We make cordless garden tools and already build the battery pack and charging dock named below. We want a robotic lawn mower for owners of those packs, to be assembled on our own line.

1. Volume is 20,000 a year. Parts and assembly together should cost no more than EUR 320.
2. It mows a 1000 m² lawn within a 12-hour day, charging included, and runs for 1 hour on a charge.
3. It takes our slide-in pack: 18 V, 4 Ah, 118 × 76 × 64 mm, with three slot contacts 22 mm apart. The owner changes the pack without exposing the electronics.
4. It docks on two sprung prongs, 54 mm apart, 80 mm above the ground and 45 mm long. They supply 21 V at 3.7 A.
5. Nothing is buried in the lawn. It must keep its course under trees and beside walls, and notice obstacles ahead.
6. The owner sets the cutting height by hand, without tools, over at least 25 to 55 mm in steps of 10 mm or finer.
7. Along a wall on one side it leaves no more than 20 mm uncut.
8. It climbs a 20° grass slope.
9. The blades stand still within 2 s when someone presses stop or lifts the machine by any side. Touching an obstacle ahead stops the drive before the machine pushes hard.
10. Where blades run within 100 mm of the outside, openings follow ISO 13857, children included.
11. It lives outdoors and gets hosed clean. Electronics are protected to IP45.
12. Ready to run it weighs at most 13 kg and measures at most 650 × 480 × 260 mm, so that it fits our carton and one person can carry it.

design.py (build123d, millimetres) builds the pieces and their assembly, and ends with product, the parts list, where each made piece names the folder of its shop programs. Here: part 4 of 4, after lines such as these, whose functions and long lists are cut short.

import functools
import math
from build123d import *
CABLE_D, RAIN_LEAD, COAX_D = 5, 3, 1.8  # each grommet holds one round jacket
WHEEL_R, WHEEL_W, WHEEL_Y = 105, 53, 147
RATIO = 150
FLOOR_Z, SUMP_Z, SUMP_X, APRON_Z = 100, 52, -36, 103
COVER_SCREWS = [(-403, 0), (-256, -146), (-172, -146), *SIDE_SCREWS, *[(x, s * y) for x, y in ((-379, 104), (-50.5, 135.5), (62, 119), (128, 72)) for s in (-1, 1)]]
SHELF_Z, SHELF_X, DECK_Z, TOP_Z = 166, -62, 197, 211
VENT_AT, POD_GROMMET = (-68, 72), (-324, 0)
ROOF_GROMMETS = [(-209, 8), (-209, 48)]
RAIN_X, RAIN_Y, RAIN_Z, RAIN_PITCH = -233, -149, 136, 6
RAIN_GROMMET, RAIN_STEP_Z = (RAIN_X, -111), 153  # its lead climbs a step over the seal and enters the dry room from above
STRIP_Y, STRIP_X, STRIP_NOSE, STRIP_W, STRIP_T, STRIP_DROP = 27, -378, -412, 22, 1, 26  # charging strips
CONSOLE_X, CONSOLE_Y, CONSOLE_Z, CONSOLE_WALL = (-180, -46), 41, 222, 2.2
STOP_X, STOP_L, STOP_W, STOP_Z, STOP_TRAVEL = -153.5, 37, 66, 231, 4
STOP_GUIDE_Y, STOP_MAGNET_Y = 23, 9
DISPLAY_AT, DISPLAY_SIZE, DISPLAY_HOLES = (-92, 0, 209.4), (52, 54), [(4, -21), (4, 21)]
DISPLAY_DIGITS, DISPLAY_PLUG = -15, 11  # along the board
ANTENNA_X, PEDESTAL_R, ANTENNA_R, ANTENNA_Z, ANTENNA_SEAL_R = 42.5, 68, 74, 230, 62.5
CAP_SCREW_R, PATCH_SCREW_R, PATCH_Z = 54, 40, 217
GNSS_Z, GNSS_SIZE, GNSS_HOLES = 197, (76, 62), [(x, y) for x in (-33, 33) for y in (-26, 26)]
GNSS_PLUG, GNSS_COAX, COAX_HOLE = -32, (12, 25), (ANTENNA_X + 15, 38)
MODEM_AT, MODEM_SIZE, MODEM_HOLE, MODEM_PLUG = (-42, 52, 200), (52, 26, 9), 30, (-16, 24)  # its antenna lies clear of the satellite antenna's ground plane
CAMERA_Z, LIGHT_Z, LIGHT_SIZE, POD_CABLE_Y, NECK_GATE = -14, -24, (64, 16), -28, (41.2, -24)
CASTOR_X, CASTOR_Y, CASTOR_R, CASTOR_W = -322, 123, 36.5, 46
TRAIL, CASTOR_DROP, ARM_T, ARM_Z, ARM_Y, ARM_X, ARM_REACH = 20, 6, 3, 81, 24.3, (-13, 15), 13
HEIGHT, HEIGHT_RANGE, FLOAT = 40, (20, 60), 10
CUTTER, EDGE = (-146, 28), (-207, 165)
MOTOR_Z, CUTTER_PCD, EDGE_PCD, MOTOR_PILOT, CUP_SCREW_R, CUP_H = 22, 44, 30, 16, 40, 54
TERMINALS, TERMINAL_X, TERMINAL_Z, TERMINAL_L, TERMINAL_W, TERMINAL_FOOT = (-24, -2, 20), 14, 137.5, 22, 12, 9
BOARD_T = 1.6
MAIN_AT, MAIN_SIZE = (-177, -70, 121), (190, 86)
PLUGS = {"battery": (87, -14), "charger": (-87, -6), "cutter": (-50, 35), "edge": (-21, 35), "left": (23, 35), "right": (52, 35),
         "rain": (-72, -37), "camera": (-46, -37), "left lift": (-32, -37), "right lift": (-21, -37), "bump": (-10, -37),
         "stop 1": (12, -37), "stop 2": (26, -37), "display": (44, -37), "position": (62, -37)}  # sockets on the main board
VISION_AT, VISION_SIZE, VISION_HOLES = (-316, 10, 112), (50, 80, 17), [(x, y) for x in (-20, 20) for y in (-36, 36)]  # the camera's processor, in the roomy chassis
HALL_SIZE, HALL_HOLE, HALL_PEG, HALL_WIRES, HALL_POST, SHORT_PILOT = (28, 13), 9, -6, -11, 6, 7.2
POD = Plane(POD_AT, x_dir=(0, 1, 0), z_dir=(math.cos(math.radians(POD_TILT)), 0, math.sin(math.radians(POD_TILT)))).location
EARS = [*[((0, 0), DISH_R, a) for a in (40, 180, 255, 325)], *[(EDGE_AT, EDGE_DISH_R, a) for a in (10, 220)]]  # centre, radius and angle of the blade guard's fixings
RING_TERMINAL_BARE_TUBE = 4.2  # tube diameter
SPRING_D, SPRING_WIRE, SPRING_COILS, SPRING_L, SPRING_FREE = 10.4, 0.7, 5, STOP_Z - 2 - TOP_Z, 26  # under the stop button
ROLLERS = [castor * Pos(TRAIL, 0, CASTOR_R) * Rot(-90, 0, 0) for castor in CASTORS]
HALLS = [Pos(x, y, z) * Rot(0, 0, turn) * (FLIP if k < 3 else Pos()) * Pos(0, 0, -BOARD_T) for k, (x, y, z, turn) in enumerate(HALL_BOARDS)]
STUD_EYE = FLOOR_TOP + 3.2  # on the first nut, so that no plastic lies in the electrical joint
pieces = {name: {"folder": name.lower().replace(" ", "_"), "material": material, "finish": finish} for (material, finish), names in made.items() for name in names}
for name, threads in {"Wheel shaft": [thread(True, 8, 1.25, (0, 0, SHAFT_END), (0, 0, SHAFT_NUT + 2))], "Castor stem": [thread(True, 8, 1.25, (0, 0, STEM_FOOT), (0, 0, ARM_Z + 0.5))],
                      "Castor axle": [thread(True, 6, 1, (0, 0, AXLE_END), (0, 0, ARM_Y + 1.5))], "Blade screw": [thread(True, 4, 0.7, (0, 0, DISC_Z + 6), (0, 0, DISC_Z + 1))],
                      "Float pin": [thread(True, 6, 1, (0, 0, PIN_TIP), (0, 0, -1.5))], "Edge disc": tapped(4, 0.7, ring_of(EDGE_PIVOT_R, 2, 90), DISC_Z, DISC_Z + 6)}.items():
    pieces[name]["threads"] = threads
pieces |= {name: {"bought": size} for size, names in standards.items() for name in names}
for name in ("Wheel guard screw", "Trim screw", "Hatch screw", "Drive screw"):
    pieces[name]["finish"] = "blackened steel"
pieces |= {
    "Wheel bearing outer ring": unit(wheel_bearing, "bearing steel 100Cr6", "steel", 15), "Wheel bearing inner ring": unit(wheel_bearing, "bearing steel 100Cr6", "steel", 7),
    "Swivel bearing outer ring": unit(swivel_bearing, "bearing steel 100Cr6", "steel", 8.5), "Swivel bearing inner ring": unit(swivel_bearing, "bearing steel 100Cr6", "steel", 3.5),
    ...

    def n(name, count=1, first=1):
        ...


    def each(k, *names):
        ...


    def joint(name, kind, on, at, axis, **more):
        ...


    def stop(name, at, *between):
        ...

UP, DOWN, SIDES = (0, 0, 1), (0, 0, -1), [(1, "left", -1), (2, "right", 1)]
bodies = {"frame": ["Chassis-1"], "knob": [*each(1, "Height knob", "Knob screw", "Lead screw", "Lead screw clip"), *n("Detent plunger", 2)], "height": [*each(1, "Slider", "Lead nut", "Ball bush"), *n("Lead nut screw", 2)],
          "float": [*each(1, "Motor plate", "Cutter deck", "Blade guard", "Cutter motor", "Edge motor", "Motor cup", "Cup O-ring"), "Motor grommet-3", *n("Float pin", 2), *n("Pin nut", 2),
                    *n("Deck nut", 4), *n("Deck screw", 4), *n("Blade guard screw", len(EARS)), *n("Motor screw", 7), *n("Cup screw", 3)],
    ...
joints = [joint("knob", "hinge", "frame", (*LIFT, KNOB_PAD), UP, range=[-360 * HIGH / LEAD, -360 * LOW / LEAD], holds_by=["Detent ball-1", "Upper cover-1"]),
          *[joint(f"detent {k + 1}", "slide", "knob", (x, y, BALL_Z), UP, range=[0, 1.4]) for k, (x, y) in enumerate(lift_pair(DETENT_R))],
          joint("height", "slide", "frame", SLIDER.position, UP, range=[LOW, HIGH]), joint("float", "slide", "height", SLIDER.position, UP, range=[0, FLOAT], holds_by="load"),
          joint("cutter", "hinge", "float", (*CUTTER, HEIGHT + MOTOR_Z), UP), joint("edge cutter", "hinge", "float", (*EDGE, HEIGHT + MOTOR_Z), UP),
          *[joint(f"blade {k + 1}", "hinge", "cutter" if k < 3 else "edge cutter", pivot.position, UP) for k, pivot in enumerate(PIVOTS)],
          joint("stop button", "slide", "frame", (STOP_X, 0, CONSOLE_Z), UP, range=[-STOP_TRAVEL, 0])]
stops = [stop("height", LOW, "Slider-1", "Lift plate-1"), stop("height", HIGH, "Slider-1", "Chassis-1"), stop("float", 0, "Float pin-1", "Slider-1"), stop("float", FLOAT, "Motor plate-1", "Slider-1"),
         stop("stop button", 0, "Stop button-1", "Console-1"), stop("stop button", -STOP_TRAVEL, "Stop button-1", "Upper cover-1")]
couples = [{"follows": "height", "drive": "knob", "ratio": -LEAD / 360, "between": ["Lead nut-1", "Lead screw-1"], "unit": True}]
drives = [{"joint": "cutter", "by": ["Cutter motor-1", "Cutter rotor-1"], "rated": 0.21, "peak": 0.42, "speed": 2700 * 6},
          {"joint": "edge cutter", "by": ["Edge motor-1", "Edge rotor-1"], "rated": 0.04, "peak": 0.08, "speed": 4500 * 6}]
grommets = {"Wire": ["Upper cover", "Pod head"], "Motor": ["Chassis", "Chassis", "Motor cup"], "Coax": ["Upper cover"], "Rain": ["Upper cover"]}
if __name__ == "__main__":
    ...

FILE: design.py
    joins = [*[[copy, f"{holder}-1", "press"] for holder, count, first in (("Chassis", 4, 1), ("Cutting disc", 3, 5), ("Battery cage", 3, 8)) for copy in n("Insert", count, first)],
             ["Rain sensor-1", "Upper cover-1", "glue"], *[[copy, "Stop button-1", "glue"] for copy in n("Stop magnet", 2)],
             *[[f"{kind} grommet-{k + 1}", f"{holder}-1", "snap"] for kind, holders in grommets.items() for k, holder in enumerate(holders)],
             *[[copy, "Camera bracket-1", "press"] for copy in n("Bracket nut", 2)], ["Hatch gasket-1", "Battery hatch-1", "glue"],
             ["Keypad-1", "Console-1", "glue"], ["Pod window-1", "Pod head-1", "glue"], ["Lead nut-1", "Slider-1", "press"], ["Lead screw bush-1", "Lift plate-1", "press"],
             *[[copy, "Lift plate-1", "press"] for copy in n("Guide rod", 2)], *[[copy, "Motor plate-1", "press"] for copy in n("Deck nut", 4)], ["Ball bush-1", "Slider-1", "press"],
             *[[copy, "Height knob-1", "press"] for copy in n("Detent plunger", 2)]]
    for k, side, s in SIDES:
        pair, castor = (lambda name: n(name, 2, 2 * k - 1)), (CASTOR_X, s * CASTOR_Y, FLOOR_Z)
        bodies |= {f"{side} wheel": [*each(k, "Wheel rim", "Tyre", "Hub cap", "Wheel washer", "Wheel nut", "Wheel shaft", "Shaft circlip", "Bearing spacer", "Gearmotor output"), *pair("Wheel bearing inner ring")],
                   f"{side} rotor": each(k, "Gearmotor rotor"), f"{side} drop": [f"Castor carrier-{k}", *pair("Swivel bearing outer ring")],
                   f"{side} swivel": [*each(k, "Castor arm", "Castor stem", "Stem nut", "Stem circlip", "Castor magnet", "Castor axle", "Axle nut"), *pair("Swivel bearing inner ring")],
                   f"{side} castor": [*each(k, "Castor wheel", "Castor dome"), *pair("Castor bush"), *pair("Dome screw")]}
        joints += [joint(f"{side} wheel", "hinge", "frame", (0, s * WHEEL_Y, WHEEL_R), (0, -1, 0)), joint(f"{side} rotor", "hinge", "frame", (0, s * 65, WHEEL_R), (0, -1, 0)),
                   joint(f"{side} drop", "slide", "frame", castor, UP, range=[-CASTOR_DROP, 0], holds_by="load", lifted=True), joint(f"{side} swivel", "hinge", f"{side} drop", castor, UP),
                   joint(f"{side} castor", "hinge", f"{side} swivel", ROLLERS[k - 1].position, (0, -1, 0))]
        stops += [stop(f"{side} drop", 0, f"Castor carrier-{k}", "Chassis-1"), stop(f"{side} drop", -CASTOR_DROP, f"Castor carrier-{k}", f"Peg washer-{2 * k}")]
        couples.append({"follows": f"{side} rotor", "drive": f"{side} wheel", "ratio": RATIO, "between": each(k, "Gearmotor rotor", "Gearmotor output"), "unit": True})
        drives.append({"joint": f"{side} wheel", "by": each(k, "Gearmotor case", "Gearmotor rotor"), "rated": 4.5, "peak": 9, "speed": 40 * 6})
        joins += [[*each(k, "Tyre", "Wheel rim"), "overmould"], [*each(k, "Hub cap", "Wheel rim"), "snap"], [*each(k, "Shaft seal", "Drive flange"), "press"],
                  [*each(k, "Castor magnet", "Castor stem"), "glue"], [*each(k, "Strip stud", "Charging strip"), "press"],
                  *[[copy, f"{holder}-{k}", "press"] for name, holder in (("Wheel bearing outer ring", "Drive flange"), ("Wheel bearing inner ring", "Wheel shaft"), ("Castor bush", "Castor wheel"),
                                                                            ("Swivel bearing outer ring", "Castor carrier"), ("Swivel bearing inner ring", "Castor stem")) for copy in pair(name)]]

    # ---- Order of assembly
    def put(copies, way=None, travel=30):
        return {"put": [copies] if isinstance(copies, str) else copies, **({"from": list(way), "travel": travel} if way else {})}

    def group(name, steps, way, travel):
        return [{"group": name, "steps": steps}, put("@" + name, way, travel)]

    POD_UP, POD_FRONT = Plane(POD).y_dir, -Plane(POD).z_dir
    order = [put("Chassis-1"), put(n("Insert", 4), (1, 0, 0)), put("Vent-1", DOWN), put("Vent nut-1", UP), put(n("Stud O-ring", 2), DOWN),
             *[step for k, side, _ in SIDES for step in group(f"{side} contact", [put(f"Charging strip-{k}"), put(f"Strip stud-{k}", DOWN)], DOWN, 30)],
             put(n("Stud nut", 2), UP), put(n("Ring terminal", 2), UP), put(n("Terminal nut", 2), UP), *[put(each(k, "Post head", "Post rubber", "Post foot"), DOWN, 50) for k in range(1, 5)], put(n("Post nut", 4), UP)]
    for k, side, s in SIDES:
        out, inward, bearing = (0, s, 0), (0, -s, 0), lambda name, j: each(j, f"{name} bearing outer ring", f"{name} bearing inner ring")
        order += group(f"{side} drive", [put(f"Drive flange-{k}"), put(bearing("Wheel", 2 * k - 1), out, 50), put(f"Bearing spacer-{k}", out, 50), put(bearing("Wheel", 2 * k), out), put(f"Bore circlip-{k}", out),
                                         put(f"Wheel shaft-{k}", out, 60), put(f"Shaft circlip-{k}", inward), put(f"Shaft seal-{k}", out, 50), put(f"Drive O-ring-{k}", inward),
                                         put(each(k, "Gearmotor case", "Gearmotor rotor", "Gearmotor output"), inward), put(n("Copper ring", 4, 4 * k - 3), out),
                                         put(n("Gearmotor screw", 4, 4 * k - 3), out)], out, 110)
        order += [put(f"{side.title()} side cover-1", out, 80), put(n("Drive sleeve", 4, 4 * k - 3), out), put(n("Drive screw", 4, 4 * k - 3), out)]
        # the lower bearing is pressed onto the stem first; the upper one goes in under a ram that bears on both rings, with the stem's collar and the carrier on the anvil
        order += group(f"{side} swivel unit", [put(f"Castor carrier-{k}"), *group(f"{side} stem", [put(f"Castor stem-{k}"), put(bearing("Swivel", 2 * k - 1), UP, 50)], DOWN, 50),
                                               put(bearing("Swivel", 2 * k), UP), put(f"Stem circlip-{k}", UP), put(f"Castor magnet-{k}", UP)], DOWN, 60)
    order += [put(n("Peg washer", 4), DOWN, 70), put(n("Peg screw", 4), DOWN, 70),
              # lift and motors go in as one unit while the chassis is open, so that their leads can be passed through the well's roof and plugged
              *group("lift", [put("Lift plate-1"), put("Lead screw bush-1", UP), put(n("Guide rod", 2), UP),
                              *group("carriage", [put("Slider-1"), put("Ball bush-1", DOWN, 60), put(each(1, "Lead screw", "Lead nut"), DOWN, 120), put(n("Lead nut screw", 2), DOWN, 60)], UP, 120),
                              put("Lead screw clip-1", (-1, 0, 0), 12), put(n("Float pin", 2), UP, 120),
                              *group("motors", [put("Motor plate-1"), put(n("Deck nut", 4), UP), put(each(1, "Cutter motor", "Cutter rotor"), UP), put(each(1, "Edge motor", "Edge rotor"), UP),
                                                put(n("Motor screw", 7), DOWN), put("Cup O-ring-1", UP, 60), put("Motor cup-1", UP, 60), put("Motor grommet-3", UP), put(n("Cup screw", 3), DOWN)], DOWN, 80),
                              put(n("Pin nut", 2), DOWN)], DOWN, 140),
              put(n("Lift screw", 2), DOWN, 60), put(n("Motor grommet", 2), UP), put("Lead screw O-ring-1", UP), *group("cage", [put("Battery cage-1"), put(n("Insert", 3, 8), UP)], UP, 110), put(n("Cage screw", 4), UP, 100),
              put(n("Battery blade", 3), UP), put(n("Ring terminal", 3, 3), UP), put(n("Terminal screw", 3), UP), put(n("Hall board", 3), UP), put(n("Hall screw", 3), UP),
              *group("controller", [put("Heat sink-1"), put("Thermal pad-1", UP), put("Main board-1", UP), put(n("Sink screw", 3), UP)], UP, 70), put(n("Board screw", 6), UP),
              put("Vision computer-1", UP, 60), put(n("Vision screw", 4), UP), put("Main seal-1", UP, 60),
              *group("top", [put("Upper cover-1"), put("Rain sensor-1", UP, 50), put(each(1, "Wire grommet", "Coax grommet", "Rain grommet"), UP, 50), put(n("Hall board", 2, 4), DOWN, 90), put(n("Hall screw", 2, 4), DOWN, 90),
                             put("Positioning board-1", DOWN, 70), put(n("Positioning screw", 4), DOWN, 70), put("Modem-1", DOWN, 70), put(n("Modem screw", 2), DOWN, 70),
                             put("Antenna-1", UP), put(n("Antenna screw", 2), UP), put("Antenna O-ring-1", UP),
                             put("Antenna cap-1", UP), put(n("Cap screw", 4), DOWN, 70),
                             put("Top trim-1", UP, 100), put(n("Trim screw", 4), UP, 50), put("Hood-1", UP, 100), put(n("Hood screw", 5), DOWN, 80),
                             put("Console gasket-1", UP), put(n("Stop spring", 2), UP),
                             *group("panel", [put("Console-1"), put("Keypad-1", UP), put("Display board-1", DOWN), put(n("Display screw", 2), DOWN), put("Stop button-1", DOWN), put(n("Stop magnet", 2), DOWN)], UP, 40),
                             put(n("Console screw", 4), DOWN, 90), put(["Left wheel guard-1", "Right wheel guard-1"], UP, 60), put(n("Wheel guard screw", 4), UP, 80),
                             *group("pod", [put("Camera bracket-1"), put(n("Bracket nut", 2), UP, 10), put("Pod neck-1", POD_UP, 70), put("Pod head-1", POD_FRONT),
                                            put("Wire grommet-2", POD_FRONT, 50), put(n("Pod screw", 2), POD_FRONT, 60),
                                            put(each(1, "Stereo camera", "Light board"), POD_FRONT, 40), put(n("Camera screw", 4), POD_FRONT, 45), put("Pod window-1", POD_FRONT, 15)], UP, 70),
                             put(n("Bracket screw", 2), DOWN, 80)], UP, 90),
              put(n("Cover screw", len(COVER_SCREWS)), DOWN, 100), put("Edge guard-1", (0, 1, 0), 130), put(n("Edge guard screw", 3), DOWN, 100), put("Knob O-ring-1", UP),
              *group("dial", [put("Height knob-1"), *[put(each(k, "Detent plunger", "Detent ball"), DOWN) for k in (1, 2)]], UP, 50), put("Knob screw-1", UP),
              put("Cutter deck-1", DOWN, 60), put(n("Deck screw", 4), DOWN, 40), put(each(1, "Cutter hub", "Edge disc"), DOWN), put(n("Spindle washer", 2), DOWN), put(n("Spindle screw", 2), DOWN),
              *group("disc", [put("Cutting disc-1"), put(n("Insert", 3, 5), DOWN)], DOWN, 40), put(n("Disc screw", 3), DOWN), put(n("Blade", 5), DOWN), put(n("Blade screw", 5), DOWN),
              put("Blade guard-1", DOWN, 40), put(n("Blade guard screw", len(EARS)), DOWN, 40),
              *group("skirt", [put("Bumper-1"), put("Bump magnet-1", UP), put("Magnet nut-1", DOWN)], DOWN, 110), put(n("Post nut", 4, 5), DOWN, 70),
              put(n("Castor arm", 2), DOWN, 60), put(n("Stem nut", 2), DOWN, 60)]
    for k, side, s in SIDES:
        order += [{"group": f"{side} roller", "steps": [put(f"Castor wheel-{k}"), put(f"Castor bush-{2 * k - 1}", (0, 1, 0)), put(f"Castor bush-{2 * k}", (0, -1, 0)), put(f"Castor axle-{k}", (0, -1, 0), 60)]},
                  {"put": [f"@{side} roller"], "path": [[0, -14, 0], [0, 0, -90]]}, {"put": [f"Axle nut-{k}"], "path": [[0, 10, 0], [0, 0, -60]]}, {"put": [f"Castor dome-{k}"], "path": [[0, -22, 0], [0, 0, -90]]},
                  put(n("Dome screw", 2, 2 * k - 1), (0, 1, 0), 40),
                  *group(f"{side} drive wheel", [put(f"Wheel rim-{k}"), {"put": [f"Tyre-{k}"], "in_place": "poured"}], (0, s, 0), 70), put(f"Wheel washer-{k}", (0, s, 0)), put(f"Wheel nut-{k}", (0, s, 0)), put(f"Hub cap-{k}", (0, s, 0))]
    order += [put("Battery-1", (1, 0, 0), 140), *group("hatch", [put("Battery hatch-1"), put("Hatch gasket-1", (-1, 0, 0))], (1, 0, 0), 30), put(n("Hatch screw", 4), (1, 0, 0))]

    # ---- Cables
    # 18 V: pack, 4 Ah -> battery blades -> "battery" socket -> 10 A fuse -> main switch, a MOSFET that cuts off all but the power key -> four MOSFET bridges, each with a DRV8308.
    #   The red leads are plus: the left blade's goes to pin 1 of the "battery" socket, the left strip's to pin 1 of the "charger" socket. The black ones go to their last pins, ground.
    #   All drives at their ratings take 9.1 A with the 5 V rail; the controller keeps the sum under 10 A.
    #   Charging: dock, 21 V 3.7 A -> strips -> "charger" socket -> charge switch -> shunt -> Schottky diode -> 18 V. The controller reads the dock's voltage, the charge current and
    #   the pack's thermistor on the third blade, closes the switch only between 0 and 45 C, and opens it when the pack is full.
    #   Left and right gearmotor: 1.6 A rated, 3.2 A peak, sockets "left" and "right". Cutter: 4 A rated, 8 A peak (0.42 N m), socket "cutter". Edge motor: 1.3 A, 2.5 A peak, socket "edge".
    #   Each motor cable has three phases and five Hall wires. Each driver commutates from these, limits the current at its shunt, and brakes by shorting the windings.
    # 5 V: step-down converter, 3 A, fed by pack or dock -> vision computer and camera 0.8 A, lights 0.24 A, display 0.15 A, positioning board and modem 0.9 A.
    #   The keypad's power key or the dock closes the main switch, and the controller keeps it closed.
    # 3.3 V: regulator, 0.2 A -> controller, stop circuit, inertial unit, the five Hall boards, rain sensor.
    # Either stop channel, both castors dropped together, or a controller that hangs clears a latch, which brakes all four motors without the controller: the cutter stands in 1 s.
    #   It stays cleared until the keypad starts the mower again. One castor in a hollow does not stop it. The controller reads all four levels as well,
    #   and stops on a tilt of 30 degrees, or when the inertial unit shows the rear rising while the wheels' current falls away.
    # The looms to the upper cover are 200 mm longer than drawn, so that it can be laid beside the chassis; plugs are left out, and the keypad's flat tail is drawn round
    def cable(d, finish, *points):
        """points: (x, y, z), or (body, x, y, z) off the frame; the direction at each follows from its neighbours."""
        spots = [Vector(*p[-3:]) for p in points]
        ways = [((spots[k] - spots[max(k - 1, 0)]).normalized() if k else Vector()) + ((spots[k + 1] - spots[k]).normalized() if k + 1 < len(spots) else Vector()) for k in range(len(spots))]
        return {"d": d, "finish": finish, "through": [[p[0] if len(p) == 4 else "frame", [round(v, 1) for v in at], [round(v, 2) for v in way.normalized()]] for p, at, way in zip(points, spots, ways)]}

    def plug(name, rise=10):
        x, y = MAIN_AT[0] + PLUGS[name][0], MAIN_AT[1] + PLUGS[name][1]
        return [(x, y, MAIN_AT[2] + 10 + rise), (x, y, MAIN_AT[2] + BOARD_T + 0.4)]

    def loom(name, ends, *way):
        """Single wires side by side, each from its own pad to its pin of a socket on the main board."""
        finishes = [RED_WIRE, *["yellow plastic", "blue plastic", "green plastic", "white plastic"][:len(ends) - 2], CORD]
        lanes = [k - (len(ends) - 1) / 2 for k in range(len(ends))]
        return [cable(1.1, finish, *end, *[(x + 1.2 * j, y, z + 1.2 * j) for x, y, z in way], *[(x + 2 * j, y, z) for x, y, z in plug(name)]) for j, end, finish in zip(lanes, ends, finishes)]

    def pads(place, count, pitch, straight):
        """A row of pads along y, and the way that each wire leaves the board's back."""
        return [[tuple((place * Pos(0, pitch * (k - (count - 1) / 2), z)).position) for z in (0, -straight)] for k in range(count)]

    def hall_wires(k, straight):
        return pads(HALLS[k] * Pos(HALL_WIRES, 0), 3, 3.6, straight)

    def half_turn(start, end, z, way):
        """A half circle of cable on the deck's side, upward or downward between two upright runs."""
        middle, radius = (Vector(start) + Vector(end)) / 2, (Vector(start) - Vector(end)) / 2
        return [("float", *(middle + radius * math.cos(k * math.pi / 4) + Vector(0, 0, z + way * radius.length * math.sin(k * math.pi / 4)))) for k in range(5)]

    def pod(x, y, z):
        return tuple((POD * Pos(x, y, z)).position)

    def beside(points, dy):
        return [(x, y + dy, z) for x, y, z in points]

    def vision(x, z):
        return VISION_AT[0] + x, VISION_AT[1] - 35.5, VISION_AT[2] + z

    CORD, RED_WIRE, GREY_CORD, LOOP_AT = "black rubber", "red plastic", "grey plastic", (CUTTER[0] - 39, CUTTER[1])
    cables = [
        *[cable(2.4, finish, (TERMINAL_X - 14, y + TERMINAL_FOOT, TERMINAL_Z + STRIP_T + RING_TERMINAL_BARE_TUBE / 2), (-14, y + TERMINAL_FOOT, 142), (-55, -55 + 4 * k, 153 + 3 * k), (-80, -72, 153 + 4 * k), *beside(plug("battery"), -4 * k))
          for k, y, finish in zip((-1, 0, 1), TERMINALS, (RED_WIRE, "yellow plastic", CORD))],
        *[cable(2.4, finish, (STRIP_X + 14, s * STRIP_Y, STUD_EYE + RING_TERMINAL_BARE_TUBE / 2), (-359, s * STRIP_Y, 112), (-355, s * STRIP_Y, 124), (-348, 14 * s - 22, 138), (-325, 3 * s - 62, 146 + s), (-280, -74, 150 + 2 * s), *beside(plug("charger"), -2 * s))
          for s, finish in ((-1, RED_WIRE), (1, CORD))],
        cable(CABLE_D, CORD, (0, -62, 126), (0, -62, 140), (-25, -60, 162), (-90, -52, 166), (-135, -42, 164), *plug("left", 14)),
        cable(CABLE_D, CORD, (0, 62, 126), (0, 62, 140), (-25, 48, 162), (-70, -10, 172), (-106, -34, 165), *plug("right", 14)),
        # a hanging loop in the cutter's cable, and a turn of a helix in the edge motor's, take up the 50 mm of lift and float
        cable(CABLE_D, CORD, ("float", *CUTTER, HEIGHT + MOTOR_Z + 48), *half_turn(CUTTER, LOOP_AT, 122, 1), *half_turn(LOOP_AT, ROOF_GROMMETS[0], 110, -1), (*ROOF_GROMMETS[0], 156), (*ROOF_GROMMETS[0], 172),
              (-213, -6, 187), (-222, -28, 180), *plug("cutter", 22)),
        cable(CABLE_D, CORD, *[("float", *p) for p in ((EDGE[0], EDGE[1] - 19, 66), (EDGE[0] - 4, 137, 65), (-222, 112, 64.6), (-222, 80, 64.6), (-209, 54, 68), (-192, 55, 86), (-196, 69, 106))], (-208, 55, 141),
              (*ROOF_GROMMETS[1], 158), (*ROOF_GROMMETS[1], 171), (-204, 34, 184), (-198, -16, 181), *plug("edge", 26)),
        *loom("left lift", hall_wires(0, 3), (-312, -126, 148), (-280, -104, 150), (-250, -86, 157), (-216, -92, 157)),
        *loom("right lift", hall_wires(1, 3), (-312, 126, 148), (-285, 70, 152), (-255, -30, 160), (-212, -94, 158)),
        *loom("bump", hall_wires(2, 5), (-368, -12, 128), (-300, -30, 150), (-250, -60, 164), (-198, -94, 160)),
        *[wire for k in (0, 1) for wire in loom(f"stop {k + 1}", hall_wires(3 + k, 8), (-163 + 12 * k, -30, 180), (-163 + 14 * k, -90, 162))],
        *loom("display", pads(Pos(*DISPLAY_AT) * Pos(DISPLAY_PLUG, 0), 6, 2, 13), (-92, -40, 180), (-124, -88, 162)),
        *loom("position", pads(Pos(ANTENNA_X + GNSS_PLUG, 0, GNSS_Z), 4, 2, 11), (-30, -40, 176), (-100, -90, 158)),
        cable(0.3, GREY_CORD, (-70.5, 0, CONSOLE_Z - 0.6), (-70.5, 0, 218), (-65.5, 0, 214.5), (-65.5, 0, 212.6), (-69, 0, DISPLAY_AT[2] + BOARD_T + 0.6)),  # the keypad's tail
        cable(COAX_D, CORD, (*COAX_HOLE, PATCH_Z), (*COAX_HOLE, 205), (COAX_HOLE[0] - 1, 32, 200.4), (ANTENNA_X + GNSS_COAX[0], GNSS_COAX[1], GNSS_Z + BOARD_T + 1)),
        # one jacket carries the camera's pair, its supply and the lamps' switched return through both grommets
        cable(CABLE_D, CORD, pod(0, -22, CAMERA_Z), pod(0, POD_CABLE_Y, -5.5), pod(0, POD_CABLE_Y, 6), (-332, 0, 200), (*POD_GROMMET, 189), (*POD_GROMMET, 175), (-323, -20, 150), vision(-7, 22), vision(-7, 7)),
        *[cable(1.1, finish, pod(1.8 * s, -42, LIGHT_Z), pod(6 + 1.2 * s, -40, -15), pod(14 + s, -31, -9), pod(16 + s, -22, -10), pod(16 + s, -19, CAMERA_Z)) for s, finish in ((-1, RED_WIRE), (1, CORD))],
        cable(3.5, GREY_CORD, vision(7, 7), vision(7, 22), (-285, -48, 156), (-240, -92, 146), (-226, -104, 143.5), *plug("camera", 6)),
        cable(3, GREY_CORD, (MODEM_AT[0] + MODEM_SIZE[0] / 2, MODEM_AT[1] - 9, MODEM_AT[2] - 5), (-4, 40, 192), (12, 30, 182), *[(ANTENNA_X + MODEM_PLUG[0], MODEM_PLUG[1], z) for z in (186, GNSS_Z)]),
        cable(RAIN_LEAD, CORD, (RAIN_X, RAIN_Y + 6, RAIN_Z + 2), (RAIN_X, -137, 144), (RAIN_X, -134.6, 155), (RAIN_X, -126, 164), (RAIN_X, -116, 165.5), (*RAIN_GROMMET, 156), (*RAIN_GROMMET, 146),
              (RAIN_X - 7, -109, 139), *plug("rain", 1))]

    product = {
        "name": "Robotic lawn mower with stereo camera and edge cutter", "yearly": 20000, "pieces": pieces, "bodies": bodies, "joins": joins, "joints": joints, "stops": stops,
        "couples": couples, "followers": [{"joint": f"detent {k}", "between": [f"Detent ball-{k}", "Upper cover-1"], "toward": -1} for k in (1, 2)],
        "drives": drives, "cables": cables, "order": order,
        "springs": [{"copy": f"Stop spring-{k}", "from": ["frame", [STOP_X, s * STOP_GUIDE_Y, TOP_Z]], "to": ["stop button", [STOP_X, s * STOP_GUIDE_Y, TOP_Z + SPRING_L]]} for k, _, s in SIDES],
        "rolls": {"along": [-1, 0, 0], "wheels": [pair for k, side, _ in SIDES for pair in ([f"{side} wheel", f"Tyre-{k}"], [f"{side} castor", f"Castor wheel-{k}"])]},
        "tools": [{"on": "Cutting disc-1", "at": [*CUTTER, HEIGHT], "payload_kg": 0}],
        "show": [{"move": {"knob": 108}, "seconds": 1.2}, {"move": {"roll": 500, "cutter": -2160, "edge cutter": -3600}, "seconds": 2.6, "steady": True},
                 {"move": {"left swivel": 180, "right swivel": 180, "float": FLOAT, "cutter": -2880, "edge cutter": -4680}, "seconds": 0.8},
                 {"move": {"roll": 300, "float": 0, "cutter": -3960, "edge cutter": -6480}, "seconds": 1.2}, {"move": {"stop button": -STOP_TRAVEL}, "seconds": 0.3}, {"move": {"stop button": 0, "knob": -72}, "seconds": 1}],
        "spec": {"grams": 11800, "size": [590, 431, 234], "volts": 18, "watts": 65, "ip": 45, "run_hours": 1}}
